**Kick-off memo: sheet-loading arm for corrugated board**

Display and packaging plants still lift large corrugated sheets onto their flatbed cutters by hand, with two people a sheet. They want a palletizing arm with a vacuum gripper that loads the cutter from one pallet and stacks the cut sheets on another. We plan 60 a year.

**Targets**
- Rating: 120 kg at 3,195 mm from the vertical axis, gripper included.
- Sheets: 1.5 x 0.8 m to 4.3 x 1.9 m, up to 10 kg, warped by up to 20 mm. The largest may hang no more than 300 mm past its last support.
- Stacks: sheets lie 200 to 1,800 mm above the floor, with centres 1.8 to 2.7 m from the vertical axis, anywhere in a full circle.
- Pace: one sheet loaded and one stacked every 25 s, placed within ±2 mm.
- Site: fixed parts inside a 1.5 m circle on a C20/25 concrete floor. The heaviest lift available is a 1.5-tonne fork truck.
- Supplies: 400 V three-phase; air at 6 bar, no more than 800 l/min.
- Surroundings: paper dust, 10 to 40 °C.
- Safety: ISO 10218-1. If control fails at full speed, the large movements must come to rest without structural damage. Whatever is used up must be replaceable with the arm standing. Anyone stepping up to the foot on its service side must be noticed.
- Tool face: our house pattern, twelve M12 on a 125 mm circle, centred by a 160 mm rim.
- Works cost: €70,000 without the control cabinet, which another team supplies.

**Who makes it**
We are a mid-sized machine builder with machining, sheet-metal, welding, painting and assembly shops. Foundries, forges, gear makers, moulders, extruders, composite shops and electronics assemblers supply us, and we buy drives, hydraulics and pneumatics from catalogues.

## Design

**What the stacks and the rating ask**

1. **Heights.** The cups end 270 mm below the tool face, which lies 250 mm below the wrist axis. For sheets at 200 to 1,800 mm, that axis must work from 720 to 2,320 mm above the floor.
2. **Load.** I estimate the gripper at 105 kg. That leaves 15 kg of the 120 for a 10 kg sheet.

**One column between the pallets**

3. **A jointed arm.** A gantry over stacks 5.4 m apart cannot stand inside a 1.5 m circle. The reach is 350 + 1,350 cos 5° + 1,220 + 280 = 3,195 mm.
4. **A 530 mm pedestal.** It puts the shoulder 1,205 mm up. On the floor the shoulder would be at 675 mm, and the highest, farthest pick would need √(2,070² + 1,645²) = 2,644 mm from links that total 2,570. From the pedestal it needs 2,351 mm.
5. **Upper arm beside the middle plane.** One reducer at each end joins it to its neighbour, both on the same side, so the forearm folds past it through 155°. A forked shoulder would need a second bearing seat in line and would take the place of the coaxial motor.
6. **A motor keeps the flange level.** Parallel rods would save a drive but add linkage and bearings along both links. The wrist-pitch drive (A5) is the same as the flange drive (A6), which helps the cost.

**Holding 120 kg three metres out**

7. **Shoulder, A2.** With estimated masses, full reach gives 9.81 × (175×0.65 + 90×1.3 + 55×1.7 + 70×2.65 + 120×2.85) = 8.4 kN m. The motor gives 28 × 251 × 0.8 = 5.6 kN m continuously, so it needs help.
8. **Gas counterbalance.** Its annulus is π/4 × (56² − 36²) = 1,445 mm². At an estimated 196 bar it pulls 28.3 kN on a 186 mm lever, or 5.3 kN m. A2 then holds 3.1 kN m. Four M12 tie rods, drawn to 35 kN each, face 33 N/mm² × π/4 × (68² − 36²) = 86 kN at the bursting pressure. Nothing is welded to the honed barrel. If the gas escapes, A2's brake has to hold all 8.4 kN m, which is 8,400 / 251 = 33 N m at the motor. It is a 55 N m brake: 55 × 251 = 13.8 kN m, within the 14.5 that the reducer bears in a stop. A1 has the same motor but can't have this brake, which would put 55 × 211 = 11.6 kN m on a reducer that bears 8.8.
9. **Elbow, A3.** It holds about 9.81 × (120×1.5 + 70×1.3 + 55×0.35) = 2.8 kN m, against 4.0 kN m rated.
10. **Wrist, A5 and A6.** A5 holds 120 × 9.81 × 0.28 = 330 N m, or about 430 with the swing body, against 600 rated. A6 only has to accelerate the frame.
11. **Column, A1.** I estimate 2,900 kg m² at full reach. Turning 115° in 2.2 s takes 1.66 rad/s², or 4.8 kN m. The peak rating is 8.8 kN m.
12. **Cycloidal reducers.** One minute of arc at full reach is 0.9 mm, so ±2 mm leaves little room for lost motion. The bought units bring their own main bearings.

**Stopping after more than a full turn**

13. **Trailing buffer on A1.** A fixed post and dog always allow less than 360°. Here the column's dog pushes a loose curved buffer along a trough until it meets the trough's end at ±187°. The working range is ±185°. The buffer takes an estimated 6.8 kJ and 105 kN.
14. **Buffers on A2 and A3.** They sit on horns cast on the upper arm and meet lugs cast on the column and forearm, so no bolted lug takes the blow. A2's estimated 175 kN at 320 mm is 56 kN m. On the eight M24 foot bolts that adds 4 × 56 / (8 × 0.77) = 36 kN at most; on the sixteen floor anchors, 11 kN.

**Iron near the floor, aluminium at the end**

15. **Castings.** Base, column and upper arm are ductile iron; forearm, wrist housing and swing body are A356. A forearm in iron would add about 90 kg at 1.7 m, or 1.5 kN m on A2. At 60 a year, sand patterns suit these hollow shapes. Die-casting tools would not pay, and welded boxes would need many seats fitted and machined.
16. **Lifting.** The pedestal is separate, and two 150 x 48 mm fork slots run through the base. The arm without pedestal and gripper is about 1,075 kg.

**Carrying limp, porous board**

17. **Ninety cups for support.** Fifteen carriers at 274 mm hold six cups each. At 42 N a cup they could lift 3,780 N against a sheet's 98 N, so support sets the number. The stems spring 25 mm for warp.
18. **One ejector a carrier.** With one central vacuum line, cups beyond a small sheet would draw on all the others. Here unused carriers are switched off, and flow valves throttle open cups on the rest. Air use is 15 × 46 = 690 l/min.
19. **Slotted aluminium profiles.** They need sawing, drilling, tapping and, on the carriers, a milled tongue at each end. A composite frame would be lighter but would need moulds. Each carrier's web is also its vacuum pipe.

**Cables through five moving joints**

20. The bundle makes one loop in the base, rises through hollow A1, and follows the upper arm in a conduit. At A3 it twists over 577 mm, ±77.5° or 134° a metre. A loop of conduit crosses A5. A rotary union with a slip ring carries air and bus through A6, so nothing twists there.
21. One board in the column reads all five resolvers. Two motor plugs, a data plug, a tool plug, air and earth meet at one panel.

**Making**

- Sand-cast and mill the six large castings. Both reducer seats of the upper arm are cut in one clamping, which keeps A2 and A3 parallel.
- Turn, hob, case-harden and grind the gears in 16MnCr5.
- Laser-cut guards, lids and brackets; bend or roll where needed.
- Turn or mill the main counterbalance parts; hone the barrel and hard-chrome the rod.
- Buy motors, reducers, accumulators, seals, ejectors and cups.

**Assembly and service**

1. Weld and anchor the pedestal.
2. Lay the trailing buffer in the base, lower the column with its reducer, fit drum and cable tray, and bolt the base down.
3. Fit the A1 motor, the A2 drive, the upper arm, then the forearm with its A3 drive.
4. Bolt on the wrist, built on a bench.
5. Slide the counterbalance onto its pin tilted up 15°, swing it into the fork, pin it and fill it.
6. Fit the tool supply and the gripper's frame; lay the harness; fit the suction grid and panel; zero each axis with its gauge cartridge.

To renew A1's buffer, undo the far lid's two screws with A1 at 0°, turn A1 to +90°, take off the drum's far half and lift the buffer out.

**Check against the brief**

- 120 kg at 3,195 mm: met for steady holding, on estimated masses. If the counterbalance loses its gas, A2 exceeds its continuous rating but not its peak, which the motor gives for two seconds only; then the arm could sink on someone. A2's brake can hold it, with 13.8 kN m against 8.4, but it must close before then. That need is missed: before release, the counterbalance needs a pressure switch that stops the arm. Its setting has to be worked out, and so has the way of its cable from the swinging cylinder through A1 to the cabinet's safety board. The model doesn't have the switch yet.
- Largest sheet: met. The cups sit 34 mm to one side of the carriers, so the worst overhang is 2,150 − 1,884 − 20 = 246 mm.
- Smallest sheet: to be tested. Ten cups hold it while others on the same carriers stand open.
- Sheet mass: not yet shown. 105 + 10 = 115 kg of 120 leaves only 4%, on an estimated gripper, whose mass has to be added up piece by piece before release. Warp: met, with 25 mm of stroke.
- Stack heights, distance and full circle: met; A1 turns 370°, and the nearest, lowest pick folds A3 to 121° of its 155° and A5 to 88° of its 100°. The wide frame can touch the arm within the joint ranges, so the controller must keep it clear.
- 25 s: to be tested; the planned moves total 17.6 s, or 20.0 s with a second dip at the cutter to fetch the cut sheet. ±2 mm: to be tested; there are no encoders at the joints' outputs.
- 1.5 m circle: met, 1,320 mm. Concrete anchorage: to be tested. Fork truck: met by mass, about 1,075 kg, but its 1.5 tonnes hold at a load centre of 500 mm. Where the folded arm's centre of mass lies on the forks must be worked out before the first lift.
- 400 V: met, by all five motors. Air: met, 690 of 800 l/min.
- Dust and temperature: to be tested.
- ISO 10218-1 and full-speed stops: to be tested, including A2's 56 kN m on the main bearing of A1's reducer, and A2's brake without gas. At full reach, on an estimated 2,400 kg m², the 13.8 − 8.4 = 5.4 kN m left over stop the arm from 2.0 rad/s in about 0.9 rad, or 51°, and the brake takes 12 kJ, unless the buffer comes first. Buffers are renewed after such a hit; A5 and A6 have software limits only.
- Replacement with the arm standing: met for the buffers. The tight A1 cable loop also wears; changing it in place is to be tested.
- Person at the foot: a laser scanner watches the service side; to be tested.
- Tool face: met, with twelve M12 on 125 mm and a 160 mm rim. Tools with an ISO pattern need an adapter.
- €70,000: not costed; the parts list has to be priced before release. Shared motor sizes and wrist drives, sand castings, stock profiles and untooled sheet parts serve it.

design.py (build123d, millimetres) builds the pieces and their assembly, and ends with product, the parts list, where each made piece names the folder of its shop programs. Its other words: bodies: what moves as one, the first standing still; joins: how the copies of a body hold; joints: a tree, each at 0 in the pose drawn; stops: copies that meet at the end of a range; loops: pins that close a linkage; couples: gears, screws, belts and cables; followers: pushed along until they touch; order: each copy with the way it comes from, and how far; show: about six seconds of the product at work; stands: false if it is held, hung or bolted down; mounted: what a wall, door or bench holds; pushed: stays until it is moved on; yearly: how many are made in a year; spec: the ratings, loads, sizes and flows of such a product; drives: what moves each axis; tools: tool points with their payload; harnesses: wires and cables with their ends, holds and runs, cut to length. Part 1 of 5:

FILE: design.py
"""Five-axis palletizing arm, 120 kg at 3,195 mm, on a pedestal, with a suction frame for corrugated board."""

import math
from bisect import bisect
from contextlib import contextmanager
from functools import cache
from itertools import accumulate
from typing import NamedTuple

from build123d import *


# ---------------------------------------------------------------- Axes
PEDESTAL_H = 530
A2_OUT, A2_UP = 350, 675
ARM_L, FOREARM_L = 1350, 1220
A6_OUT, FLANGE_DOWN = 280, 250
A2_POSE, A3_POSE = 44, 46  # upper arm above the level; elbow folded from straight
A1_RANGE, A2_RANGE, A3_RANGE, A5_RANGE, A6_RANGE = (-185, 185), (5, 140), (0, 155), (-90, 100), (-350, 350)

# ---------------------------------------------------------------- Threads and fits
G18, G14 = 9.73, 13.16  # ISO 228 pipe threads
PITCH = {3: 0.5, 4: 0.7, 5: 0.8, 6: 1, 8: 1.25, 10: 1.5, 12: 1.75, 16: 2, 24: 3, G18: 0.907, G14: 1.337}
CLEARANCE = {3: 3.4, 4: 4.5, 5: 5.5, 6: 6.6, 8: 9, 10: 11, 12: 13.5, 16: 17.5, 24: 25}
CAP_HEAD = {3: 5.5, 4: 7, 5: 8.5, 6: 10, 8: 13, 10: 16, 12: 18, 16: 24}  # ISO 4762
CAP_KEY = {3: 2.5, 4: 3, 5: 4, 6: 5, 8: 6, 10: 8, 12: 10, 16: 14}
HEX_HEAD = {12: (18, 7.5), 24: (36, 15)}  # ISO 4017: across flats, height
NUT, WELD_NUT = {5: (8, 4.7), 6: (10, 5.2), 8: (13, 6.8), 12: (18, 10.8)}, (9, 4)  # ISO 4032, DIN 929
WASHER = {8: (8.4, 16, 1.6), 12: (13, 24, 2.5), 16: (17, 30, 3)}  # ISO 7089, 300 HV
PLAY, TIGHT = 0.06, 0.05  # off a spigot or shaft; on a pin that is pressed in
N6, H6, F8 = 0.025, 0.01, 0.03  # a drawn cup needle bearing: off its housing, off its pin, and on the circle inside its needles
LEAD_IN, SEAL_LEAD_IN = 0.5, (1, 3.5)  # a chamfer; depth and length of the cone over which a sealing lip slides on
EDGE_BREAK = 0.4  # on cut edges that a hand meets
DRAFT = 1.5
DRILL_POINT = 118
PILOT_DEPTH, RECESS_DEPTH, CARRIER_PROUD = 16, 4, 7  # a reducer's spigot; the seat of its carrier
MOTOR_PILOT_DEPTH, PAD_H, CORD = 8, 4, 2.5
MOTOR_TAP = {8: 14, 10: 17, 12: 16}  # these blind holes end 3.4 or more short of the oil
GROOVE_DEPTH, GROOVE_W = 2, 3.5  # for an O-ring in a spigot
BACK_UP_T = 1.4  # in the counterbalance a back-up ring keeps each O-ring out of the gap behind it


# ---------------------------------------------------------------- Drives: bought units in the usual sizes for their torque
class Motor(NamedTuple):
    name: str
    side: float
    length: float
    pilot: float
    circle: float  # a robot motor's flange: its spigot is smaller than that of IEC 60072
    screw: int
    spline: tuple  # ISO 14, six splines: minor, major, width
    shaft: tuple  # from the flange to the shoulder; the splined seat
    kw: float
    torque: tuple  # without end at standstill; for two seconds
    plug: tuple  # its power plug, and the diameter of the socket
    kg: float
    brake: str = "24 V spring brake"

    @property
    def amps(self):
        return round(self.torque[0] / TORQUE_PER_AMP, 1)


class Reducer(NamedTuple):
    name: str
    d: float
    flange: float
    circle: float
    count: int
    screw: int
    spigot: float
    sunk: float  # length inside its housing
    carrier: float
    out_circle: float
    out_count: int
    tube: float  # the guard tube through a hollow unit
    engaged: float  # diameters of thread that its screws take in the housing: more in aluminium than in iron
    gauge: float  # where its zeroing cartridge stands
    drain: float  # where its drain plug stands
    ratio: int
    torque: tuple  # rated; for starting and stopping
    kg: float

    @property
    def face(self):
        return self.flange + CARRIER_PROUD


class Stage(NamedTuple):
    module: float
    wheel: int
    pinion: int
    width: float
    gap: float  # from the reducer's back to the wheel
    screw: int
    grip: float  # of the wheel, under the screws' heads
    bearing: tuple  # the two that carry the wheel's sleeve: bore, outside, width


class Drive(NamedTuple):
    motor: Motor
    reducer: Reducer
    stage: Stage
    wall: float  # between the gear room and the motor
    bearing: float  # where the motor stands round the axis
    sockets: float  # the way its sockets point
    plugs: tuple

    @property
    def room(self):
        return self.reducer.sunk + (self.stage.gap + self.stage.width + 4 if self.stage else 15)

    @property
    def depth(self):
        return self.room + self.wall

    @property
    def motor_at(self):
        return polar(self.stage.module * (self.stage.wheel + self.stage.pinion) / 2 if self.stage else 0, self.bearing)


TORQUE_PER_AMP = 1.2  # 73 V at 1,000 rpm, so that 400 V reach 5,500 rpm
MAIN_MOTOR = Motor("Main", 190, 280, 130, 215, 12, (26, 32, 6), (30, 30), 6, (28, 72), ("M40 6", 36), 30)
SHOULDER_MOTOR = MAIN_MOTOR._replace(name="Shoulder", brake="24 V spring brake of 55 N m")  # holds the arm without the counterbalance, which takes 33; A1's reducer would not bear it
ELBOW_MOTOR = Motor("Elbow", 155, 300, 110, 185, 10, (23, 28, 6), (29, 26), 4.6, (20, 44), ("M23 6", 26), 22)
WRIST_MOTOR = Motor("Wrist", 110, 230, 80, 130, 8, (16, 20, 4), (25, 18), 3, (8, 20), ("M23 6", 26), 10)
A1_REDUCER = Reducer("A1", 470, 36, 436, 18, 16, 400, 65, 350, 290, 18, 100, 1.6, 107, 80, 48, (3500, 8800), 88)
A2_REDUCER = Reducer("A2", 430, 36, 396, 18, 16, 360, 60, 310, 230, 18, 0, 1.6, 280, 260, 251, (5800, 14500), 72)
A3_REDUCER = Reducer("A3", 370, 31, 342, 16, 12, 310, 60, 268, 200, 18, 70, 2.25, 90, 270, 65, (4000, 9200), 48)
WRIST_REDUCER = Reducer("Wrist", 204, 20, 187, 12, 8, 164, 40, 140, 96, 12, 70, 2.25, 180, 270, 41, (600, 1440), 10)
WRIST_STAGE = Stage(2, 76, 24, 16, 20, 5, 10, (80, 94, 7))
A1 = Drive(MAIN_MOTOR, A1_REDUCER, Stage(3, 88, 20, 28, 26, 8, 17, (110, 140, 16)), 27, 102, -90, ((82, 130), (-102, 42)))
A2 = Drive(SHOULDER_MOTOR, A2_REDUCER, None, 30, 0, 180, ((0, 112), (0, -112)))
A3 = Drive(ELBOW_MOTOR, A3_REDUCER, Stage(2.5, 80, 20, 24, 24, 6, 17, (80, 100, 10)), 26, 180, 90, ((0, 68), (0, -68)))
A5 = Drive(WRIST_MOTOR, WRIST_REDUCER, WRIST_STAGE, 22, 180, 180, ((0, 60), (0, -60)))
A6 = A5._replace(sockets=90)
PLUG_THREAD, PLUG_PITCH, PLUG_COLLAR = 12, 1.5, 17  # DIN 908
TUBE_WALL, TUBE_COLLAR, TUBE_COLLAR_T, TUBE_GROOVE = 5, 6, 4, 9  # the groove lies that far under the collar's face
SLEEVE_OVER, SLEEVE_CIRCLE_OVER, SEAL_OVER, SEAL_W = 14, 40, 20, 10  # diameters over the guard tube
BACKLASH, EFFICIENCY = 0.12, 0.8
SPEEDS = {"A1": 124, "A2": 115, "A3": 112, "A5": 217, "A6": 242}
FLANGE_D, FLANGE_T, FLANGE_CIRCLE, FLANGE_SCREWS, FLANGE_BORE, FLANGE_PIN = 160, 22, 125, 12, 60, 10
DOWEL_L, DOWEL_DIAMOND = 24, (13, 7.5)  # the second pin of a pair is relieved to a rhombus, which leaves two lands of 2 and takes up 0.15 in their distance
HUB_DOWEL_IN, DIAMOND_SHANK = 11, 10.02  # the hub plate's seats are blind, so that no pin can drop out; the shank is p6

# ---------------------------------------------------------------- Zeroing: a cartridge's pin on one link drops into a notch in the next
ZERO_POSE = {"A1": 0, "A2": 90, "A3": 90, "A5": 0, "A6": 0}
GAUGE_PAD, GAUGE_W, GAUGE_T, GAUGE_SCREWS, GAUGE_EDGE, GAUGE_REACH = 4, 30, 6, 18, 10, 28
GAUGE_THREAD, GAUGE_PITCH, GAUGE_NUT, GAUGE_GAP, CARTRIDGE_L = 10, 1, (16, 5), 1.5, 40
GAUGE_POST_R, GAUGE_POST_W = 258, 40  # A1's cartridge stands on the base, under the path of the column's dog
NOTCH_R = {"A1": A1_REDUCER.d / 2, "A2": 202.3, "A3": 172.2, "A5": 102, "A6": 80}

# ---------------------------------------------------------------- Pedestal
DISC_D, DISC_BORE, DISC_T = 1320, 700, 20
ANCHOR_CIRCLE, ANCHORS, ANCHOR_HOLE = 1250, 16, 20
DRUM_D, DRUM_T = 836, 10
SADDLE_ANGLE, SADDLE_UP, SADDLE = -62, 80, (34, 16, 8)  # the cabinet's cables are tied to it
TOP_D, TOP_BORE, TOP_T, TOP_PLATE, TOP_UNCUT_D = 850, 500, 32, 35, 670
STAND_Y, STAND_W, STAND_H, STAND_T, STAND_FOOT, STAND_SHELF, STAND_SIDE = -590, 92, 195, 5, 45, 85, (170, 25)
SCANNER_D, SCANNER_H, SCANNER_SCREWS = 60, 86, 76

# ---------------------------------------------------------------- Base
BASE_D, FOOT_T, FOOT_CIRCLE, FOOT_PAIR, SPOT_D, SPOT_DEPTH = 830, 30, 770, 15, 58, 2
GATE_FLAT_X = BASE_D / 2 - 1  # the foot's rim is milled flat where the gate was
BASE_PIN_D, BASE_PIN_H, BASE_PIN_SPIGOT, BASE_PIN_ANGLES = 20, 20, 16, (45, 225)
SHOULDER_Z, DECK_Z, BASE_H, BASE_WEB = 100, 125, 289, 30
FORK_X, FORK_W, FORK_H = 205, 150, 48
GUARD_D, GUARD_T, GUARD_TOP, GUARD_LIP = 670, 3, 426, 4
GUARD_SCREW_ANGLES, COVER_SCREW_ANGLES, GUARD_SCREW_UP = (186, 210, 330, 354), (6, 62, 118, 174), 13
GUARD_GAP, STRAP, STRAP_SCREW = 1, (26, 50, 5), (316, 13)  # the drum's far half is a cover, which comes off for A1's buffer
HOUSING_W, HOUSING_Y, HOUSING_Z = 470, -350, 106
PANEL_W, PANEL_H, PANEL_Z, PANEL_T, PANEL_RIM = 440, 236, 228, 3, 20
SERVICE_H, SERVICE_Z = 70, 387
MOTOR_SOCKETS, DATA_SOCKET, TOOL_SOCKETS = ((32, 28), (107, 28)), (-168, 46), ((-45, -72), (-90, -62), (-45, -34), (-90, 2))  # on the panel
TOOL_SOCKET_NOSE, TOOL_SOCKET_H = 22, 27
BLANK_AT, BLANK, BLANK_WINDOW, BLANK_SCREWS = (141, -78), (80, 36), (44, 22), 62  # the plate over a spare socket's opening
AIR_INLET, EARTH_STUD, EARTH_STUD_Z, LUG_T = (-4, -78), (70, -80), (-21.5, 18.5), 1.2
BASE_EARTH = (313, -55)  # radius and angle of the casting's own earth screw
MOTOR_HOOD, DATA_HOOD, SOCKET_H, SOCKET_FLANGE = (54, 130, 78, 32), (24, 88, 52, 18), 24, (54, 5)  # width, height, depth, gland
HATCH_AT, HATCH, HATCH_WINDOW, HATCH_SCREWS = (-80, 68), (106, 96), (78, 76), (92, 72)  # behind it lie A1's cartridge and, with the column turned, its drain plug
SPARE_THREADS, SEAM_STRIP, SEAM_X = ((157, 102), (157, 66), (157, 10), (186, 0)), (16, 40), -144  # closed by screws; the strip's width and the span of its screws
TRAY_D, TRAY_T, TRAY_CIRCLE, BASE_HOLDER = 610, 3, 590, (150, -20, 75)  # the floor of A1's cable loop; x, y and heading of its clamp
# A1's trailing stop: the column's dog pushes a curved buffer along a greased trough, until it meets the trough's end just past either end of the range.
# At full speed and reach its 1.8 l of polyurethane take 6.8 kJ in 27 degrees, with 105 kN; it is renewed after such a hit
TRAIL_R, TRAIL_H, SHOE_T, SHOE_OVER = (251, 304), 100, 20, 1  # it slides on the steel shoes that are bonded to its ends
SHELF_Z, TRACK_R, TRACK_Z, CURB_R, CURB_Z, TROUGH_R, TROUGH_Z = (268, 290), (260, 294), 295, (241, 248), 305, (308, 329), 397
GUIDE_R, GUIDE_W, GUIDE_DEPTH, GUIDE_PLAY = 277, 20, 4, 0.2  # a tongue under each shoe runs in a groove of the track
ABUTMENT_T, TROUGH_RIBS, TROUGH_RIB_T = 45, (-4, 43, 90, 137, 184), 16
DOG_R, DOG_Z, DOG_ANGLE, DOG_GAP = 288, (336, 396), 12, 5
OVERRUN = 2  # degrees from the end of a range to its buffer
TRAIL_ANGLE = 270 - A1_RANGE[1] - OVERRUN - DOG_ANGLE / 2

# ---------------------------------------------------------------- Links: X along the link, Y up, Z to the robot's right
COLUMN_ROWS = [(-494, -64, -18, -8, 84, 3, 0), (-480, -124, 6, -28, 136, 3.5, 0), (-450, -180, 21, -60, 168, 4.2, 0), (-400, -222, 28, -105, 182, 5, 0),
               (-290, -232, 33, -174, 185, 5, 0), (-150, -232, 46, -208, 185, 4.5, 0), (-40, -232, 105, -216, 176, 3.8, 0), (80, -232, 195, -214, 122, 3.3, 0),
               (200, -232, 262, -208, 88, 3.2, 0), (586, -231, 286, -202, 78, 3.2, 0)]
COLUMN_NOSE, COLUMN_WALL = (266, "dome"), 14
SKIRT_D, A2_PAD_D = 476, 256
TAIL_THREADS = ((-478.3, -129, 199), (-431.3, -202, 224))  # place and heading of two spare threads, closed by screws
PIVOT, PIVOT_BOSS_D, PIVOT_BOSS_Z = (-440, -37), 124, (-42, 228.5)
PIVOT_PIN_D, PIVOT_SEAT_D, PIVOT_PIN_IN, PIVOT_CORE_D = 50, 48, 60, 42  # the pin is pressed in up to its shoulder
OUTLET, OUTLET_Z, OUTLET_D, OUTLET_CIRCLE = (-372, -177), 190, 104, 84
PIPE_D, PIPE_WALL, PIPE_BEND, PIPE_OUT, PIPE_END, PIPE_FLANGE_T = 60, 3, 120, 230, 100, 6
ARM_MID = 280
ARM_ROWS = [(-216, -216, 216, 206, 330, 4, ARM_MID), (40, -214, 214, 206, 356, 3.6, ARM_MID), (250, -182, 182, 204, 388, 3.2, ARM_MID),
            (500, -146, 146, 200, 402, 3, ARM_MID), (850, -125, 125, 212, 408, 3, ARM_MID), (1100, -144, 144, 222, 402, 3, ARM_MID),
            (1310, -180, 180, 222, 382, 3, ARM_MID), (1534, -184, 184, 222, 372, 3, ARM_MID)]
ARM_ENDS, ARM_WALL = dict(start=(216, "z"), end=(184, "z")), 11
SHOULDER_HUB, ELBOW_HUB = (404, 260, 30, 338, 304), (344, 224, 25, 356, 264)  # outside, bore, web, cover seat's Z, cover
COVER_T, COVER_SCREWS = 3, 6
CRANK, CRANK_BOSS_D, CRANK_PIN_D, CRANK_Z, FORK_Z = 190, 116, 40, (203, 338), (240, 290)
FORK_BOSS_D, FORK_RELIEF = 66, 3  # the bosses are milled to the fork's width; the cheeks round them stay as cast
FORK_FLOOR = [(-260, 52), (-70, 137), (45, 148), (170, 220)]  # clears the rod with either buffer fully pressed
ARM_PORT, ARM_PORT_RIM = (200, 92), (112, 198)  # X and size of the core opening in its back; size and Y of its rim
ARM_HOLDERS, ARM_PAD_Z = (335, 1090), (400, 412)
FOREARM_BACK, FOREARM_END = -250, 960
FOREARM_ROWS = [(FOREARM_BACK, -150, 172, -108, 72, 6, 0), (0, -192, 190, -124, 72, 4.5, 0), (300, -168, 152, -120, 76, 3.4, 0),
                (600, -126, 122, -112, 104, 2.4, 0), (820, -116, 116, -116, 116, 2, 0), (FOREARM_END, -116, 116, -116, 116, 2, 0)]
FOREARM_WALL, FOREARM_ENDS = 16, 30
FOREARM_PORTS, FOREARM_HOLDER = ((420, 0, 170, 64), (820, -40, 130, 40)), (650, -122)  # cable ways on the left
NECK_D, NECK_T, NECK_CIRCLE, NECK_SCREWS, NECK_PILOT = 228, 20, 198, 8, 140
NECK_ROWS = [(-250, -82, 82, -82, 82, 2, 0), (-195, -82, 62, -81, 81, 2.1, 0), (-150, -94, 30, -86, 86, 3.2, 0),
             (-90, -101, 14, -92, 92, 4, 0), (-20, -101, 14, -98, 98, 4, 0)]
SWING_ROWS = [(-100, -100, 100, 137, 173, 5), (20, -102, 98, 137, 173, 5), (110, -136, 52, 132, 170, 3.5), (185, -176, -18, 86, 160, 3.5),
              (255, -194, -98, 44, 136, 4), (300, -193, -110, 30, 114, 4), (340, -188, -114, 24, 80, 3)]
WRIST_D, WRIST_WALL, CHEEK_HUB_D, CHEEK_Z, CHEEK_SUNK = 208, 12, 164, 176, 10.5
A2_SEAT_Z, A3_SEAT_Z, A5_SEAT_Z = 160, 118, 108


class Stop(NamedTuple):
    """Two buffers on a horn that is cast on the upper arm. A lug of the next link meets one of them past each end of the range."""
    name: str
    d: float
    length: float
    grams: float
    r: float  # from the joint's axis to the buffers'
    z: float
    heading: float  # of the horn, from the arm's length
    splay: float  # of each buffer from the horn, so that it lies along the lug's path
    relief: float  # the lugs keep outside this radius beside the reducer

    @property
    def lug_face(self):
        return 0.6 * self.length

    @property
    def lug_top(self):
        return self.z + 0.45 * self.d

    @property
    def horn_tip(self):
        return self.z - self.d / 2 - 2


# At full speed and reach, with the arm's weight behind it, A2's buffer takes 4.9 kJ in 10 degrees, with 175 kN; A3's 1.5 kJ in 8 degrees, with 97 kN
SHOULDER_STOP, ELBOW_STOP = Stop("Shoulder", 100, 125, 1350, 320, 146, -22, 15, 240), Stop("Elbow", 80, 80, 620, 240, 130, 176, 16, 194)
BUFFER_STUD, LUG_TIP, LUG_ROOT = (12, 20), 30, 85
HORN_ROOT, HORN_RIB_T, HORN_RIBS = 245, 14, ((-20, 420), (250, 305))  # behind each horn the wall is thickened, and a rib crosses the inside of the arm up to this Y and Z

# ---------------------------------------------------------------- Counterbalance: along X from its rear pin
BALANCER_Z = 265
EYE_D, EYE_T, EYE_FLAT, EYE_W, EYE_SPIGOT, EYE_BORE = 142, 72, 76, 96, 5, 58
BARREL_D, BARREL_BORE, BARREL_END_D, BARREL_IN = 70, 56, 68, 18
HEAD_X, HEAD_L, HEAD_W, HEAD_T = 352, 58, 232, 80  # the piston's seal stays in the honed bore down to A2 = -11 degrees, past the buffer's stroke
HEAD_WINGS = (56, 40)  # outside this half width the head is only so long, which clears the arm on its rear buffer
TIE_RODS, TIE_ROD_L, TIE_ROD_IN, RETAINER_T = (72, 50), 385, 22, 15  # four M12, drawn to 35 kN each, hold it together: nothing is welded to the honed barrel
GLAND_NOSE_D, GLAND_D, GLAND_T, GLAND_IN = 50, 62, 5, 26
ROD_D, ROD_L, ROD_THREAD, ROD_PITCH, ROD_END = 36, 395, 24, 2, 32
ROD_NECK_L, ROD_FLATS, PISTON_PINS = 18, (30, 16), (40, 6, 8)  # spanner flats, and holes for a face spanner: piston and eye are drawn to 200 N m
PISTON_L, ROD_EYE_D, ROD_EYE_T, ROD_EYE_L, ROD_EYE_BORE, THRUST_WASHER = 40, 76, 42, 78, 47, (40.5, 62, 3.5)
EYE_BEARING_W, ROD_BEARING_W, EYE_SHOULDER = 22, 18, 2  # each eye has two bearings, with a shoulder between them
PIVOT_WASHER = (50.5, 78, 3.5)
# Under the hexagon at each oil port, by its thread: bore of the lip, bore of the steel ring, outside, thickness, and what the free lip stands out
BONDED_SEALS = {"M12": (12.7, 14.61, 18, 1.5, 0.22), "M18": (18.7, 21.33, 26, 1.5, 0.22), "G 1/4": (13.74, 16.2, 20.57, 2.03, 0.3)}
PORT_STUD_L, VESSEL_STUD_L = 12, 14
VESSEL_D, VESSEL_L, VESSEL_OFF = 118, 185, 98
KEEPER_D, KEEPER_T, KEEPER_CIRCLE = 68, 8, 54

# ---------------------------------------------------------------- Boxes and cable holders
CONVERTER, CONVERTER_WALL, CONVERTER_UP, CONVERTER_OFF = (160, 120, 36), 4, 84, 8
BOARD, BOARD_Y, BOARD_UP, BOARD_HOLES, HEADER_Y = (132, 78, 1.6), -8, 9, (122, 68), 22
CONVERTER_PORTS, CONVERTER_PORT_Z = [22 * (k - 2.5) for k in range(6)], 23
BRACKET_T, HOSE_T = 4, 5
CONDUIT_HOLDER, BUNDLE_HOLDER, AXIS_HOLDER, CABLE_HOLDER = (50, 38), (42, 62), (32.5, 62), (20, 62)  # bore, height of the bore
HOLDER_SCREWS, HOLDER_FOOT = 82, 10
# The bundle runs 577 mm along A3's axis and is clamped untwisted in the middle of the range: 134 degrees a metre each way
TWIST_CLAMP_Z, RETURN_CLAMP_Z, ELBOW_FOOT_X = -225, -160, 100
UNION_D, UNION_H, UNION_UP, UNION_FOOT, UNION_SCREWS, UNION_STEM = 76, 70, 8, 46, 36, (50, 46)  # air and bus cross A6 in a rotary union; its stem's diameter and flats
SUPPLY_T, SUPPLY_BOX, SUPPLY_BOX_AT, SUPPLY_POSTS = 8, (226, 180, 110), (-160, 227), 120
POSTS_UP, HOOD_VENT, HOOD_VENTS = 11, (6, 44), (-30, 0, 30)
REGULATOR_AT, SUPPLY_SCREWS = (10, 266), [(x, y) for x in (-78, 46) for y in (-90, 10, 110)]

# ---------------------------------------------------------------- Gripper, from the tool face down
ADAPTER_D, ADAPTER_T, HUB_PLATE = 190, 35, (400, 360, 15)
PROFILE, SLOT, SLOT_LIP, SLOT_DEPTH, PROFILE_CORE = 40, 8, 4.5, 12.2, 6.8  # slot 8 profile
INNER_X, END_X, BEAM_Y, RAIL_Y, RAIL_L = 180, 1030, 600, 850, 3940  # no beam lies over a cup's stem, which rises by its stroke
SENSOR_BEAM, SENSOR_BEAM_SCREWS, SENSORS = (-2044, 1106), (-900, -300, 300, 900), (-2015, -1945, 690)
BUSH_WALL, BUSH_FLANGE_T, BUSH_L = 2, 3.5, 39.5  # steel sleeves guide the screws across the hollow profiles; they end short, so that their flanges clamp
RAIL_WASHER, TONGUE = (10.5, 30, 2.5), (7.9, 3)  # ISO 7093; height and length of the tongue that keys a carrier in the rail's slot
TIE_MOUNTS, TIE_MOUNT_H = (-1800, -1400, -1000, -600, -200, 450), 7
CARRIERS, CARRIER_PITCH, CARRIER_W, CARRIER_H, CHANNEL_D = 15, 274, 24, 30, 8.5
CUPS, CUP_PITCH, CUP_OUT, CUP_DOWN, CUP_D = 6, 320, 34, 69, 40  # beside the carrier's middle; under the holder
CUP_HOLDER, CUP_HOLDER_W, STEM_THREAD = (65, 12, 5), 24, 12  # an angle, whose short leg lies against the carrier
CARRIER_LIP, CARRIER_NUT, FITTING_H = 1.5, (20, 4), 21
EJECTOR_Y, EJECTOR, EJECTOR_SCREWS, EJECTOR_PORT_Z = -320, (96, 40, 40), 80, 26


# ---------------------------------------------------------------- Lofted bodies
def section(x, y0, y1, z0, z1, n, mid, slope, side):
    """The outline across X at x: y0 to y1 wide at height mid, z0 to z1 high. n: 2 an ellipse, 3 full, 6 nearly square; (above, below) if they differ. Both halves lean in from mid by slope, the draft."""
    y, half, edges = (y0 + y1) / 2, (y1 - y0) / 2, []
    for high, power in zip((z1 - mid, z0 - mid), n if isinstance(n, tuple) else (n, n)):
        if abs(high) < 1e-6:
            edges.append(Edge.make_line((x, y1, mid), (x, y0, mid)))
            continue
        lean = min(slope * abs(high), 0.6 * half)
        turns = [k * math.pi / 400 for k in range(401)]
        rise = [abs(math.sin(t)) ** (2 / power) if 0 < k < 400 else 0 for k, t in enumerate(turns)]
        fine = [Vector(x, y + (half - lean * r) * math.copysign(abs(math.cos(t)) ** (2 / power), math.cos(t)), mid + high * r) for t, r in zip(turns, rise)]
        run = [0, *accumulate((b - a).length for a, b in zip(fine, fine[1:]))]
        spots = [(bisect(run, s := run[-1] * k / 12) - 1, s) for k in range(1, 12)]
        points = [fine[0], *(fine[i] + (fine[i + 1] - fine[i]) * ((s - run[i]) / (run[i + 1] - run[i])) for i, s in spots), fine[-1]]
        ways = [Vector(0, -lean, way * high).normalized() * (run[-1] / 12) for way in (1, -1)]
        edges.append(Edge.make_spline(points, ways, parameters=list(range(13)), scale=False))
    return Wire([edges[side < 0], Edge.make_line((x, y0, mid), (x, y1, mid))] if side else edges)


def rounded(s, depth, how):
    """Rows that close the end s over depth: a "dome", a barrel about "y" or "z" (which narrows at its tip, for draft), or "flat" with an edge of that radius."""
    x, y0, y1, z0, z1, n, mid = s
    y, out = (y0 + y1) / 2, []
    for f in (0.12, 0.2, 0.3, 0.4, 0.5, 0.6, 0.7, 0.8, 0.87, 0.93, 0.97, 0.99, 1):
        fy, fz = {"dome": (f, f), "y": (1, f), "z": (f, 1 - (1 - f) ** 4 * 1.3), "flat": (1, 1)}[how]
        edge = abs(depth) * (1 - f) * (how == "flat")
        out.append((x + depth * (1 - math.sqrt(1 - f * f)), y + (y0 - y) * fy + edge, y + (y1 - y) * fy - edge, mid + (z0 - mid) * fz + edge, mid + (z1 - mid) * fz - edge, n, mid))
    return out


def even(rows):
    """Rows at even steps, on curves that pass through the given ones and never overshoot them: a loft through uneven sections bulges."""
    flat = [(*r[:5], *(r[5] if isinstance(r[5], tuple) else (r[5], r[5])), r[6]) for r in rows]
    steps = [math.hypot(b[0] - a[0], max(abs(v - u) for u, v in zip(a[1:5], b[1:5]))) for a, b in zip(flat, flat[1:])]
    rates = [[(v - u) / h for u, v in zip(a, b)] for a, b, h in zip(flat, flat[1:], steps)]
    slopes = [rates[0], *([2 * p * q / (p + q) if p * q > 0 else 0 for p, q in zip(a, b)] for a, b in zip(rates, rates[1:])), rates[-1]]
    out, count = [], min(max(round(sum(steps) / 15), 20), 40)
    for i in range(count):
        s, k = i * sum(steps) / (count - 1), 0
        while k < len(steps) - 1 and s > steps[k]:
            s, k = s - steps[k], k + 1
        t, h = s / steps[k], steps[k]
        r = [(1 + 2 * t) * (1 - t) ** 2 * a + t * (1 - t) ** 2 * h * p + t * t * (3 - 2 * t) * b + t * t * (t - 1) * h * q for a, b, p, q in zip(flat[k], flat[k + 1], slopes[k], slopes[k + 1])]
        out.append((*r[:5], (r[5], r[6]), r[7]))
    return out


def laid(rows, wall, start, end, past):
    rows = [(*r[:5], r[5] if len(r) > 5 else 2.5, r[6] if len(r) > 6 else (r[3] + r[4]) / 2) for r in rows]
    if wall:
        slope = lambda k, i: (rows[min(k + 1, len(rows) - 1)][i] - rows[max(k - 1, 0)][i]) / (rows[min(k + 1, len(rows) - 1)][0] - rows[max(k - 1, 0)][0])
        rows = [(r[0], *(r[i] + wall * math.hypot(1, slope(k, i)) * (1 if i % 2 else -1) for i in range(1, 5)), *r[5:]) for k, r in enumerate(rows)]
    for way, how in ((1, start), (-1, end)):
        first, rest = (rows[0], rows[1:]) if way > 0 else (rows[-1], rows[-2::-1])
        first = (first[0] + way * (wall if how else -past * bool(wall)), *first[1:])
        rows = ((rounded(first, way * max(how[0] - wall, 1), how[1]) if how else [first]) + rest)[::way]
    return even(rows)


def body(rows, wall=0.0, start=None, end=None, side=0, past=1.0, draft=1.5, at=Plane.XY):
    """A smooth solid along X through rows (x, y0, y1, z0, z1, n, mid); n and mid may be left off; mid = z0 (a flat bottom) is for solid bodies with square or dome ends only.
    start, end: (depth, "dome", "y", "z" or "flat") closes that end inside the first or last x, round or with an edge radius, and the next row lies further in than depth; None cuts it square and leaves it open.
    With wall: the room inside, which runs past an open end. side: 1 or -1 gives only what lies above or below mid; a room then reaches 1 past it, so that a half shell is the one less the other. at: where X, Y and Z lie."""
    rows = [(*r[:6], r[6] - side * bool(wall)) for r in laid(rows, wall, start, end, past)]
    near = [(rows[max(k - 1, 0)], rows[min(k + 1, len(rows) - 1)]) for k in range(len(rows))]
    steep = [min(math.hypot(1, max(abs(b[1] - a[1]), abs(b[2] - a[2])) / (b[0] - a[0])), 4) for a, b in near]
    return Solid.make_loft([at * section(*r, math.tan(math.radians(draft)) * s, side) for r, s in zip(rows, steep)])


# ---------------------------------------------------------------- Features
def polar(r, angle):
    return r * math.cos(math.radians(angle)), r * math.sin(math.radians(angle))


def facing(at, way, x=None):
    """A place whose Z points that way."""
    return Location(Plane(at, x_dir=x, z_dir=way))


FLIP = Rot(180, 0, 0)


def circle_of(d, count, z=0, start=None, down=False):
    start = 180 / count if start is None else start
    return [Pos(*polar(d / 2, start + k * 360 / count), z) * (FLIP if down else Pos()) for k in range(count)]


def grid_of(xs, ys, z=0):
    return [Pos(x, y, z) for x in xs for y in ys]


def both(span):
    return -span / 2, span / 2


def on(frame, places):
    return [frame * place for place in places]


def outline(points, r=0):
    face = Face(Wire.make_polygon([(*p, 0) for p in points]))
    face = face if face.normal_at().Z > 0 else Face(Wire.make_polygon([(*p, 0) for p in reversed(points)]))
    return face.fillet_2d(r, face.vertices()) if r else face


def oblong(x0, x1, y0, y1, r=0):
    return outline([(x0, y0), (x1, y0), (x1, y1), (x0, y1)], r)


def turned(points):
    """A solid about Z from its half section, given as (diameter, z)."""
    return Solid.revolve(Face(Wire.make_polygon([(d / 2, 0, z) for d, z in points])), 360, Axis.Z)


def round_bar(d, z0, z1, at=(0, 0), d1=None):
    """A cylinder, or with d1 a cone that ends in that diameter."""
    return Pos(*at) * turned([(0, z0), (d, z0), (d1 or d, z1), (0, z1)])


def prism(face, z0, z1):
    return Solid.extrude(Pos(0, 0, z0) * face, (0, 0, z1 - z0))


def block(x0, x1, y0, y1, z0, z1, r=0):
    return prism(oblong(x0, x1, y0, y1, r), z0, z1)


def pad(x0, x1, y0, y1, root, top, r, draft=3):
    """A rounded pad of that size at its top, which widens toward its root."""
    more = abs(top - root) * math.tan(math.radians(draft))
    return Solid.make_loft([(Pos(0, 0, z) * oblong(x0 - m, x1 + m, y0 - m, y1 + m, r + m)).outer_wire() for z, m in ((root, more), (top, 0))], ruled=True)


def lean(height):
    return abs(height) * math.tan(math.radians(DRAFT))


def drafted(face, level, root, top):
    """A prism with draft, which has that outline at the level."""
    wide = Pos(0, 0, root) * Face(face.outer_wire().offset_2d(lean(level - root)))
    return Solid.extrude_taper(wide if wide.normal_at().Z * (top - root) > 0 else -wide, (0, 0, top - root), DRAFT)


def sector(heading, angle, r):
    return outline([(0, 0), *[polar(r, heading + a) for a in both(angle)]])


def hexagon(flats, z0, z1):
    return prism(outline([polar(flats / math.sqrt(3), 60 * k) for k in range(6)]), z0, z1)


def united(first, *others):
    return Compound(list(first.fuse(*others).solids()))


def less(first, *others):
    return max(first.cut(*others).solids(), key=lambda solid: solid.volume)


class Hole(NamedTuple):
    d: float
    depth: float
    pitch: float = 0
    through: bool = False
    seat: tuple = ()  # counterbore: diameter, depth
    reamed: bool = False
    cone: float = 0  # countersink of 90 degrees

    @property
    def drill(self):
        return round(self.d - self.pitch + 0.01, 1) if self.pitch else self.d - 0.2 * self.reamed

    @property
    def drilled(self):
        return self.depth + (1 if self.through else 2 * self.pitch + self.reamed)

    def tool(self):
        tip = 0 if self.through else self.drill / 2 / math.tan(math.radians(DRILL_POINT / 2))
        mouth = [(self.seat[0], 1), (self.seat[0], -self.seat[1]), (self.d, -self.seat[1])] if self.seat else [(self.d, 1)]
        mouth = [(self.cone + 4, 2), (self.d, (self.d - self.cone) / 2)] if self.cone else mouth
        step = [*([(self.d, -self.drilled)] if self.reamed else [(self.d, -self.depth), (self.drill, -self.depth)]), (self.drill, -self.drilled)]
        return turned([(0, mouth[0][1]), *mouth, *(step if self.drill < self.d and not self.through else [(self.d, -self.drilled)]), (0, -self.drilled - tip)])


def tapped(m, depth, through=False, pitch=None):
    return Hole(m, depth, pitch or PITCH[m], through)


def clear(m, depth, sunk=0):
    return Hole(CLEARANCE[m], depth, through=True, seat=(CAP_HEAD[m] + 1.5, sunk) if sunk else ())


def drilled(table):
    """The cutters of a table of (hole, places)."""
    return [place * hole.tool() for hole, places in table for place in places]


def threads_in(table):
    return [{"male": False, "d": h.d, "pitch": h.pitch, "from": p.position, "to": (p * Pos(0, 0, -h.depth)).position} for h, places in table if h.pitch for p in places]


def stud(d, start, end, pitch=None):
    return [{"male": True, "d": d, "pitch": pitch or PITCH[d], "from": start, "to": end}]


class Flange(NamedTuple):
    """A square bend of a sheet. It starts at that point of the web's edge, looking that way out; the leg's X runs along the bend and its Y away from it."""
    at: tuple
    out: float
    up: bool
    width: float
    leg: Face

    @property
    def frame(self):
        return Pos(*self.at) * Rot(0, 0, self.out - 90)


def folded(web, flanges, t):
    """Web, bends and legs of a sheet that is bent with an inner radius of one thickness."""
    solids = [prism(web, 0, t)]
    for f in flanges:
        hinge = Axis((0, 0, 2 * t if f.up else -t), (1 if f.up else -1, 0, 0))
        bend = Solid.revolve(Plane.XZ * oblong(*both(f.width), 0, t), 90, hinge)
        solids += [f.frame * bend, f.frame * prism(f.leg, 0, t).rotate(hinge, 90)]
    return solids


def pierced(face, *holes):
    """The face less round holes, given as (diameter, points)."""
    return face.cut(*[Pos(*p) * Face(Wire.make_circle(d / 2)) for d, points in holes for p in points]).faces()[0]


def flat_of(places):
    return [(p.position.X, p.position.Y) for p in places]


# ---------------------------------------------------------------- What every joint's housing has. stock: metal left on for machining
def screw_length(grip, m, engaged=1.6):
    return 5 * round((grip + engaged * m) / 5)


def case_grip(r):
    return r.flange - r.screw - 1


def case_screw(r):
    return screw_length(case_grip(r), r.screw, r.engaged)


def radial(radius, angle, z):
    """A place that looks away from the axis, with its X along it."""
    return facing((*polar(radius, angle), z), (*polar(1, angle), 0), (0, 0, 1))


def gauge_line(r, radius):
    """On the axis of the zeroing cartridge, about the reducer's seat."""
    return radial(radius, r.gauge, GAUGE_EDGE if r is A1_REDUCER else r.flange - GAUGE_EDGE + GAUGE_REACH)


def gauge_place(r):
    """The foot of the cartridge's holder: on the reducer's case, but for A1 on the base."""
    line = gauge_line(r, GAUGE_POST_R) * Rot(0, 0, 180) if r is A1_REDUCER else gauge_line(r, r.d / 2 + GAUGE_PAD)
    return line * Pos(-GAUGE_REACH, 0)


GAUGE_FEET = grid_of([0], both(GAUGE_SCREWS))
NOTCH = Hole(3, 4, cone=8)
DOWEL_SEAT, DOWEL_SLIP = Hole(FLANGE_PIN, DOWEL_L / 2, reamed=True), Hole(FLANGE_PIN + 0.05, DOWEL_L / 2 + 1, reamed=True)
HUB_SEAT, HUB_SLIP = DOWEL_SEAT._replace(depth=HUB_DOWEL_IN - 1.5), DOWEL_SLIP._replace(depth=DOWEL_L - HUB_DOWEL_IN - 1)  # pressed home, a pin ends 0.5 short of the adapter's floor


def gear_room(drive, stock=0):
    """The room for reducer and gears behind a seat's face, with the bores for motor and seal, and their core prints."""
    r, m, lead = drive.reducer, drive.motor, 0 if stock else LEAD_IN
    mouth = lambda d, z, way: [(d - 2 * stock + 2 * lead, z + 30 * way), *([(d + 2 * lead, z), (d, z - lead * way)] if lead else [])]
    seat = mouth(r.spigot, 0, 1)
    rooms = [turned([(0, 30), *seat, (r.spigot - 2 * stock, -PILOT_DEPTH), (r.spigot + 2, -PILOT_DEPTH), (r.spigot + 2, 6 - drive.room), (r.spigot - 10, -drive.room), (0, -drive.room)])]
    face, end = -drive.depth, -r.sunk - 2 if drive.stage else 2 - drive.room
    rooms.append(Pos(*drive.motor_at) * turned([(0, face - 30), *mouth(m.pilot, face, -1), (m.pilot - 2 * stock, face + MOTOR_PILOT_DEPTH),
                                                (m.pilot + 1, face + MOTOR_PILOT_DEPTH), (m.pilot + 1, face + 14), (m.pilot - 6, end), (0, end)]))
    if r.tube:
        seal = r.tube + SEAL_OVER
        step = [(r.tube + 6, face - 30)] if stock else [*mouth(seal, face, -1), (seal, face + SEAL_W), (r.tube + 6, face + SEAL_W)]
        rooms.append(turned([(0, face - 30), *step, (r.tube + 6, 2 - drive.room), (0, 2 - drive.room)]))
    return rooms


def motor_screws(drive, z):
    return on(Pos(*drive.motor_at), circle_of(drive.motor.circle, 4, z, down=True))


def plug_places(drive):
    return [Pos(*p, -drive.depth) * FLIP for p in drive.plugs]


def seat_holes(drive, seat):
    r, m = drive.reducer, drive.motor
    return [(tapped(PLUG_THREAD, drive.wall, True, PLUG_PITCH), on(seat, plug_places(drive))),
            (tapped(r.screw, case_screw(r) - case_grip(r) + 4), on(seat, circle_of(r.circle, r.count))),
            (tapped(m.screw, MOTOR_TAP[m.screw]), on(seat, motor_screws(drive, -drive.depth)))]


def carrier_recess(r):
    """The pilot for a carrier whose face lies on z = 0, in the link above it."""
    return turned([(0, 0), (r.carrier, 0), (r.carrier, LEAD_IN - RECESS_DEPTH), (r.carrier + 2 * LEAD_IN + 2, -RECESS_DEPTH - 1), (0, -RECESS_DEPTH - 1)])


def holder_holes(*places):
    return tapped(6, 12), [p * Pos(0, y) for p in places for y in both(HOLDER_SCREWS)]


def buffer_seat(s, way):
    """Way 1 looks toward greater angles. The seat leans with the horn's draft."""
    return Rot(0, 0, s.heading + way * s.splay) * facing((s.r, -way * 0.4 * s.length, s.z), (0, way, -lean(1)), (1, 0, 0))


def stop_horn(s, root):
    corners = [buffer_seat(s, way) * Pos(way * x, 0) for way in (1, -1) for x in both(s.d + 14)]
    return drafted(outline(flat_of(corners), 6), s.z, root, s.horn_tip)


def lug_turns(s, limits):
    return [(Rot(0, 0, angle + s.heading + way * (OVERRUN + s.splay)), way) for angle, way in zip(limits, (-1, 1))]


def stop_lugs(s, limits, reducer, seat_z):
    """They grow out of the barrel round the reducer, and rise beside its flange."""
    lugs, root, tip, top = [], 0.62 * reducer.d / 2, s.r + s.d / 2, s.lug_top
    for turn, way in lug_turns(s, limits):
        shape = outline([(x, way * (s.lug_face + t)) for x, t in ((root, 0), (tip, 0), (tip, LUG_TIP), (root, LUG_ROOT))], 10)
        lug = drafted(shape, s.z - lean(s.length), 0, top) - round_bar(2 * s.relief, seat_z - 6, top, d1=2 * s.relief + 4)
        lugs.append(turn * lug)
    return lugs


# ---------------------------------------------------------------- Where the links stand
BASE = Pos(0, 0, PEDESTAL_H)
COLUMN = BASE * Pos(0, 0, A2_UP) * Location(Plane.YZ)
ARM = COLUMN * Pos(A2_OUT, 0) * Rot(0, 0, A2_POSE)
FOREARM = ARM * Pos(ARM_L, 0) * Rot(0, 0, -A3_POSE)
WRIST = FOREARM * Pos(FOREARM_L, 0)
SWING = WRIST * Rot(0, 0, A3_POSE - A2_POSE)
TOOL = Pos((SWING * Pos(A6_OUT, -FLANGE_DOWN)).position)
SKIRT_Y = BASE_H + A1_REDUCER.face - A2_UP
FLOOR_Y = SKIRT_Y + A1.depth
A6_SEAT_Y = FLANGE_T + WRIST_REDUCER.face - FLANGE_DOWN
A1_SEAT = facing((0, SKIRT_Y, 0), (0, -1, 0), (0, 0, 1))
A2_SEAT, A3_SEAT, A5_SEAT = Pos(A2_OUT, 0, A2_SEAT_Z), Pos(0, 0, A3_SEAT_Z), Pos(0, 0, A5_SEAT_Z)
A6_SEAT = facing((A6_OUT, A6_SEAT_Y, 0), (0, -1, 0), (1, 0, 0))
NECK = facing((FOREARM_END - FOREARM_L, 0, 0), (1, 0, 0), (0, 1, 0))
FOREARM_NOSE = Pos(FOREARM_L, 0) * NECK
FOREARM_REAR = facing((FOREARM_BACK, 0, 0), (-1, 0, 0), (0, 0, 1))
REACH = Vector(A2_OUT, 0) + Vector(*polar(CRANK, A2_POSE + 90)) - Vector(*PIVOT)
BALANCER = COLUMN * Pos(*PIVOT, BALANCER_Z) * Rot(0, 0, math.degrees(math.atan2(REACH.Y, REACH.X)))


# ---------------------------------------------------------------- Base
FOOT_BOLTS = [Pos(*polar(FOOT_CIRCLE / 2, 90 * k + a)) for k in range(4) for a in (-FOOT_PAIR, FOOT_PAIR)]
FOOT_PINS = [Rot(0, 0, a) * Pos(FOOT_CIRCLE / 2, 0) for a in BASE_PIN_ANGLES]
GUARD_SEAT_D = GUARD_D - 2 * GUARD_T - 0.6
BASE_EARTH_AT = Rot(0, 0, BASE_EARTH[1]) * Pos(BASE_EARTH[0], 0, DECK_Z)
BASE_SEAT = BASE.inverse() * COLUMN * A1_SEAT
BASE_HOLDER_AT = Pos(*BASE_HOLDER[:2], SHOULDER_Z) * Rot(0, 0, BASE_HOLDER[2])
TRAY_SCREWS = circle_of(TRAY_CIRCLE, 4, SHOULDER_Z, 0, down=True)
GAUGE_POST = Rot(0, 0, -A1_REDUCER.gauge) * Pos(GAUGE_POST_R, 0)


def guard_screws(d, angles):
    return [facing((*polar(d / 2, a), SHOULDER_Z + GUARD_SCREW_UP), (*polar(1, a), 0)) for a in angles]


BASE_HOLES = [(clear(24, FOOT_T), on(Pos(0, 0, FOOT_T), FOOT_BOLTS)),
              (Hole(BASE_PIN_D, FOOT_T, through=True, reamed=True), [p * FLIP for p in FOOT_PINS]),
              (clear(16, BASE_WEB), circle_of(A1_REDUCER.out_circle, A1_REDUCER.out_count, BASE_H)),
              (tapped(6, 11), guard_screws(GUARD_SEAT_D, GUARD_SCREW_ANGLES + COVER_SCREW_ANGLES)), (tapped(6, 12), TRAY_SCREWS), (tapped(8, 13), [BASE_EARTH_AT]),
              (tapped(5, 10), on(BASE_SEAT * gauge_place(A1_REDUCER), GAUGE_FEET))]


def trough_ring(radii, top):
    """A ring with draft that stands on the trough's shelf."""
    (inner, outer), root = radii, SHELF_Z[0]
    return turned([(2 * inner, root), (2 * outer, root), (2 * (outer - 0.7 * lean(top - root)), top), (2 * (inner + 0.7 * lean(top - root)), top)])


def stop_trough(stock=0):
    """Shelf, curb, track and wall round the far half, on ribs; the dog passes over and inside the abutments at its ends."""
    (under, floor), reach = SHELF_Z, BASE_D / 2
    half = lambda far: pad(-reach, reach, -ABUTMENT_T, far, under, TROUGH_Z, 5, DRAFT)
    trough = united(trough_ring((185, TROUGH_R[0] + 5), floor), trough_ring(CURB_R, CURB_Z), trough_ring(TRACK_R, TRACK_Z + stock), trough_ring(TROUGH_R, TROUGH_Z)) & half(reach)
    abutments = united(trough_ring((CURB_R[0], TROUGH_R[0] + 5), DOG_Z[0] - DOG_GAP), trough_ring((DOG_R + DOG_GAP - 1, TROUGH_R[0] + 8), TROUGH_Z)) & half(-lean(TROUGH_Z - TRACK_Z))
    ribs = [Rot(0, 0, a) * block(185, TROUGH_R[0], *both(TROUGH_RIB_T), DECK_Z, under, 6) for a in TROUGH_RIBS]
    post = united(*[pad(r - GAUGE_POST_R, 3, *both(GAUGE_POST_W + 2 * lean(CURB_Z - top)), under, top, 2, DRAFT) for r, top in ((185, floor), (CURB_R[0], CURB_Z))])
    return [*trough.solids(), *abutments.solids(), *ribs, GAUGE_POST * (post if stock else less(post, block(0, 10, *both(2 * GAUGE_POST_W), under, CURB_Z)))]

def base_skin(stock=0):
    top = BASE_H + RECESS_DEPTH + stock
    shoulder = [(GUARD_D - 1, DECK_Z)] if stock else [(GUARD_SEAT_D, SHOULDER_Z), (GUARD_SEAT_D, DECK_Z)]
    cone = turned([(0, -stock), *([(BASE_D, -stock)] if stock else []), (BASE_D, 0), (BASE_D - 1, FOOT_T - 4), (BASE_D - 9, FOOT_T), (736, FOOT_T), (724, FOOT_T + 6),
                   (GUARD_D + 2, SHOULDER_Z), *shoulder, (590, DECK_Z), (574, DECK_Z + 6), (392, 272), (384, BASE_H), (384, top), (0, top)])
    return united(cone, *stop_trough(stock))


def base_windows():
    """Fork slots right through the foot, and the cable window behind the connectors."""
    upright = Location(Plane.XZ)
    forks = [upright * block(x - FORK_W / 2, x + FORK_W / 2, FOOT_T + 8, FOOT_T + 8 + FORK_H, -400, 400, 16) for x in both(2 * FORK_X)]
    return [*forks, upright * block(-150, 150, DECK_Z + 10, 250, 100, 320, 30)]


def base_room(stock=0):
    under = BASE_H - BASE_WEB
    room = turned([(0, -40), (690, -40), (690, 10), (622, SHOULDER_Z), (560, SHOULDER_Z), (548, SHOULDER_Z + 8), (356, under - 4), (344, under + PAD_H), (318, under + PAD_H),
                   (316, under - stock), (264, under - stock), (262, under + PAD_H), (120, under + PAD_H), (92, under + 18), (92, BASE_H + 40), (0, BASE_H + 40)])
    return united(room, *base_windows())


def make_base():
    with BuildPart() as base:
        add(base_skin())
        add(base_room(), mode=Mode.SUBTRACT)
        add(Pos(0, 0, BASE_H) * FLIP * carrier_recess(A1_REDUCER), mode=Mode.SUBTRACT)
        add([p * round_bar(SPOT_D, FOOT_T - SPOT_DEPTH, SHOULDER_Z) for p in FOOT_BOLTS], mode=Mode.SUBTRACT)
        with BuildSketch(Plane.XY.offset(TRACK_Z - GUIDE_DEPTH)):
            SlotArc(Edge.make_circle(GUIDE_R, start_angle=0, end_angle=180), GUIDE_W)
        extrude(amount=TRAIL_H, mode=Mode.SUBTRACT)
        add(block(GATE_FLAT_X, BASE_D, *both(BASE_D), 0, FOOT_T), mode=Mode.SUBTRACT)
        add(drilled(BASE_HOLES), mode=Mode.SUBTRACT)
    return base.part


CABLE_TRAY = pierced(Face(Wire.make_circle(TRAY_D / 2)), (CLEARANCE[6], flat_of(TRAY_SCREWS + holder_holes(BASE_HOLDER_AT)[1])))
SHOE_TONGUE = oblong(GUIDE_R - GUIDE_W / 2 + GUIDE_PLAY, math.sqrt((GUIDE_R + GUIDE_W / 2) ** 2 - SHOE_T ** 2) - GUIDE_PLAY, -TRAIL_H / 2 - GUIDE_DEPTH, 0)
SHOE = (oblong(TRAIL_R[0] - SHOE_OVER, TRAIL_R[1] + SHOE_OVER, *both(TRAIL_H + 2 * SHOE_OVER), 4) + SHOE_TONGUE).face()
SHOES_AT = [Rot(0, 0, 90 + a) * facing((0, y, TRAIL_H / 2), (0, -1, 0), (1, 0, 0)) for a, y in zip(both(TRAIL_ANGLE), (SHOE_T, 0))]


def make_cable_tray():
    return make_plate(CABLE_TRAY, TRAY_T)


def trailing_buffer_face():
    with BuildSketch() as buffer:
        Circle(TRAIL_R[1])
        Circle(TRAIL_R[0], mode=Mode.SUBTRACT)
        with Locations((0, SHOE_T / math.sin(math.radians(TRAIL_ANGLE / 2)))):
            add(sector(90, TRAIL_ANGLE, BASE_D), mode=Mode.INTERSECT)
    return buffer.face()


def make_trailing_buffer():
    """Polyurethane of 95 Shore A."""
    with BuildPart() as buffer:
        extrude(trailing_buffer_face(), TRAIL_H)
    return buffer.part


def make_buffer_shoe():
    return make_plate(SHOE, SHOE_T)


# ---------------------------------------------------------------- Rotating column
COLUMN_PADS = [(-131, 255), (-131, 28), (-93, 13), (-93, -14), (-35, -54), (35, -54), (90, -8), (93, 150), (63, 170), (63, 255)]  # about the A1 seat
CONVERTER_FEET = [Pos(x, 8, -A1.depth) * FLIP for x in both(152)]
TAIL_SCREWS = [facing((x, y, 0), (*polar(1, heading), 0)) for x, y, heading in TAIL_THREADS]
COLUMN_HOLES = [*seat_holes(A1, A1_SEAT), *seat_holes(A2, A2_SEAT), (tapped(6, 14), on(A1_SEAT, CONVERTER_FEET)),
                (tapped(6, 12), on(Pos(*OUTLET), circle_of(OUTLET_CIRCLE, 3, OUTLET_Z))), (tapped(10, 16), TAIL_SCREWS)]


@cache
def column_skin(stock=0):
    shoulder = FLOOR_Y - 45
    skirt = A1_SEAT * round_bar(SKIRT_D, stock, SKIRT_Y - shoulder)
    flare = Solid.make_loft([Wire.make_circle(d / 2, Plane((0, y, z), (0, 0, 1), (0, -1, 0))) for d, y, z in ((SKIRT_D, shoulder, 0), (290, 0, -52))], ruled=True)
    barrel = Pos(A2_OUT, 0) * turned([(0, 2), (A2_REDUCER.d + 6, 2), (A2_REDUCER.d, A2_SEAT_Z - 4), (A2_REDUCER.d, A2_SEAT_Z + stock), (0, A2_SEAT_Z + stock)])
    left, right = PIVOT_BOSS_Z
    boss = Pos(*PIVOT) * turned([(0, left), (PIVOT_BOSS_D - 20, left), (PIVOT_BOSS_D + 6, left + 14), (PIVOT_BOSS_D + 8, 0), (PIVOT_BOSS_D, right - 4), (PIVOT_BOSS_D, right + stock), (0, right + stock)])
    outlet = round_bar(OUTLET_D + 7, 2, OUTLET_Z + stock, OUTLET, OUTLET_D)
    lugs = on(Pos(A2_OUT, 0), stop_lugs(SHOULDER_STOP, A2_RANGE, A2_REDUCER, A2_SEAT_Z))
    dog = united(*[pad(-DOG_R + 2, 20 - SKIRT_D / 2, DOG_Z[0] + 1 - A2_UP, DOG_Z[1] - A2_UP, 0, z, 5, DRAFT) for z in both(70)])
    dog &= Location(Plane.XZ) * prism(sector(180, DOG_ANGLE, BASE_D), 0, A2_UP)
    return united(body(COLUMN_ROWS, end=COLUMN_NOSE), united(skirt, flare, dog), barrel, boss, outlet, *lugs)


def column_windows():
    """The arch over the A1 motor, the opening for the A2 motor, and the window beside the tail."""
    with BuildSketch() as arch:
        with BuildLine():
            FilletPolyline((-142, 50), (-142, 266), (110, 266), (110, 20), radius=24)
            Spline((110, 20), (0, -82), (-142, 50), tangents=((0, -1), (-1, 0), (0, 1)))
        make_face()
    return [A1_SEAT * prism(arch.face(), SKIRT_Y + 70, SKIRT_Y - 250), pad(20, A2_OUT + 150, -150, 150, -90, -250, 140, 1.5),
            Location(Plane.YZ) * block(-120, -20, -152, -56, -520, -250, 22)]


@cache
def column_room(stock=0):
    floor = -A1.depth + PAD_H
    flare = Solid.make_loft([Wire.make_circle(d / 2, Plane((0, y, z), (0, 0, 1), (0, -1, 0))) for d, y, z in ((420, FLOOR_Y - 10, -8), (280, -26, -46))], ruled=True)
    walls = [A1_SEAT * round_bar(SKIRT_D - 30, 0, floor), A1_SEAT * prism(outline(COLUMN_PADS, 8), floor + 30, -A1.depth - stock),
             A2_SEAT * round_bar(A2_REDUCER.d - 20, 0, PAD_H - A2.depth), A2_SEAT * round_bar(A2_PAD_D, 0, -A2.depth - stock),
             round_bar(PIVOT_BOSS_D - 10, 140, 240, PIVOT), round_bar(OUTLET_D, 168, 200, OUTLET)]
    outlet = Pos(*OUTLET) * turned([(0, 140), (76, 140), (72, 166), (PIPE_D - 2 * PIPE_WALL, OUTLET_Z - 2), (PIPE_D - 2 * PIPE_WALL - 2, OUTLET_Z + 40), (0, OUTLET_Z + 40)])
    hollow = less(united(body(COLUMN_ROWS[2:], COLUMN_WALL, end=COLUMN_NOSE), flare, A2_SEAT * round_bar(304, -220, -50)), *walls)
    knock_out = round_bar(PIVOT_CORE_D, -120, PIVOT_BOSS_Z[1] + 40, PIVOT)  # the pivot pin is driven out through it
    return united(hollow, *column_windows(), outlet, knock_out, *on(A1_SEAT, gear_room(A1, stock)), *on(A2_SEAT, gear_room(A2, stock)))


def pin_bore(d, top, depth):
    return turned([(0, top + 1), (d + 2 * LEAD_IN + 2, top + 1), (d, top - LEAD_IN), (d, top - depth), (0, top - depth)])


def make_column():
    with BuildPart() as column:
        add(column_skin())
        add(column_room(), mode=Mode.SUBTRACT)
        add(Pos(*PIVOT) * pin_bore(PIVOT_SEAT_D, PIVOT_BOSS_Z[1], PIVOT_PIN_IN), mode=Mode.SUBTRACT)
        add(drilled(COLUMN_HOLES), mode=Mode.SUBTRACT)
    return column.part


# ---------------------------------------------------------------- Upper arm
ARM_HUBS = [(0, A2_REDUCER, A2_SEAT_Z + A2_REDUCER.face, *SHOULDER_HUB), (ARM_L, A3_REDUCER, A3_SEAT_Z + A3_REDUCER.face, *ELBOW_HUB)]
ARM_HOLDERS_AT = [Pos(x, 0, z) for x, z in zip(ARM_HOLDERS, ARM_PAD_Z)]
ARM_PORT_AT = facing((ARM_PORT[0], 0, ARM_MID), (0, 1, 0))
ARM_STOPS = [(SHOULDER_STOP, Pos()), (ELBOW_STOP, Pos(ARM_L, 0))]
BUFFER_SEATS = {s: [hub * buffer_seat(s, way) for way in (-1, 1)] for s, hub in ARM_STOPS}
KEEPER_SCREWS = on(Pos(0, CRANK), circle_of(KEEPER_CIRCLE, 2, CRANK_Z[1], 0))
ARM_NOTCHES = [Rot(0, 0, -ZERO_POSE["A2"]) * Pos(0, 0, A2_SEAT_Z) * gauge_line(A2_REDUCER, NOTCH_R["A2"]),
               Pos(ARM_L, 0) * Rot(0, 0, -ZERO_POSE["A3"]) * A3_SEAT * gauge_line(A3_REDUCER, NOTCH_R["A3"])]
ARM_HOLES = [*[(clear(r.screw, web), on(Pos(x, 0), circle_of(r.out_circle, r.out_count, face, down=True))) for x, r, face, _, _, web, _, _ in ARM_HUBS],
             *[(tapped(6, 11), on(Pos(x, 0), circle_of(cover - 20, COVER_SCREWS, seat, 0))) for x, *_, seat, cover in ARM_HUBS],
             (tapped(6, 14), KEEPER_SCREWS), holder_holes(*ARM_HOLDERS_AT), *[(tapped(BUFFER_STUD[0], BUFFER_STUD[1] + 3), seats) for seats in BUFFER_SEATS.values()],
             (NOTCH, ARM_NOTCHES)]


def fork_slot(more=0):
    return prism(outline([*[(x, y - more) for x, y in FORK_FLOOR], (170, 300), (-260, 300)], 12), FORK_Z[0] - FORK_RELIEF - more, FORK_Z[1] + FORK_RELIEF + more)


def rod_way(stock=0):
    """The fork in which the counterbalance's rod swings, with a boss for each thrust washer."""
    return less(fork_slot(), *[round_bar(FORK_BOSS_D, z - way * FORK_RELIEF, z + way * stock, (0, CRANK)) for z, way in zip(FORK_Z, (1, -1))])
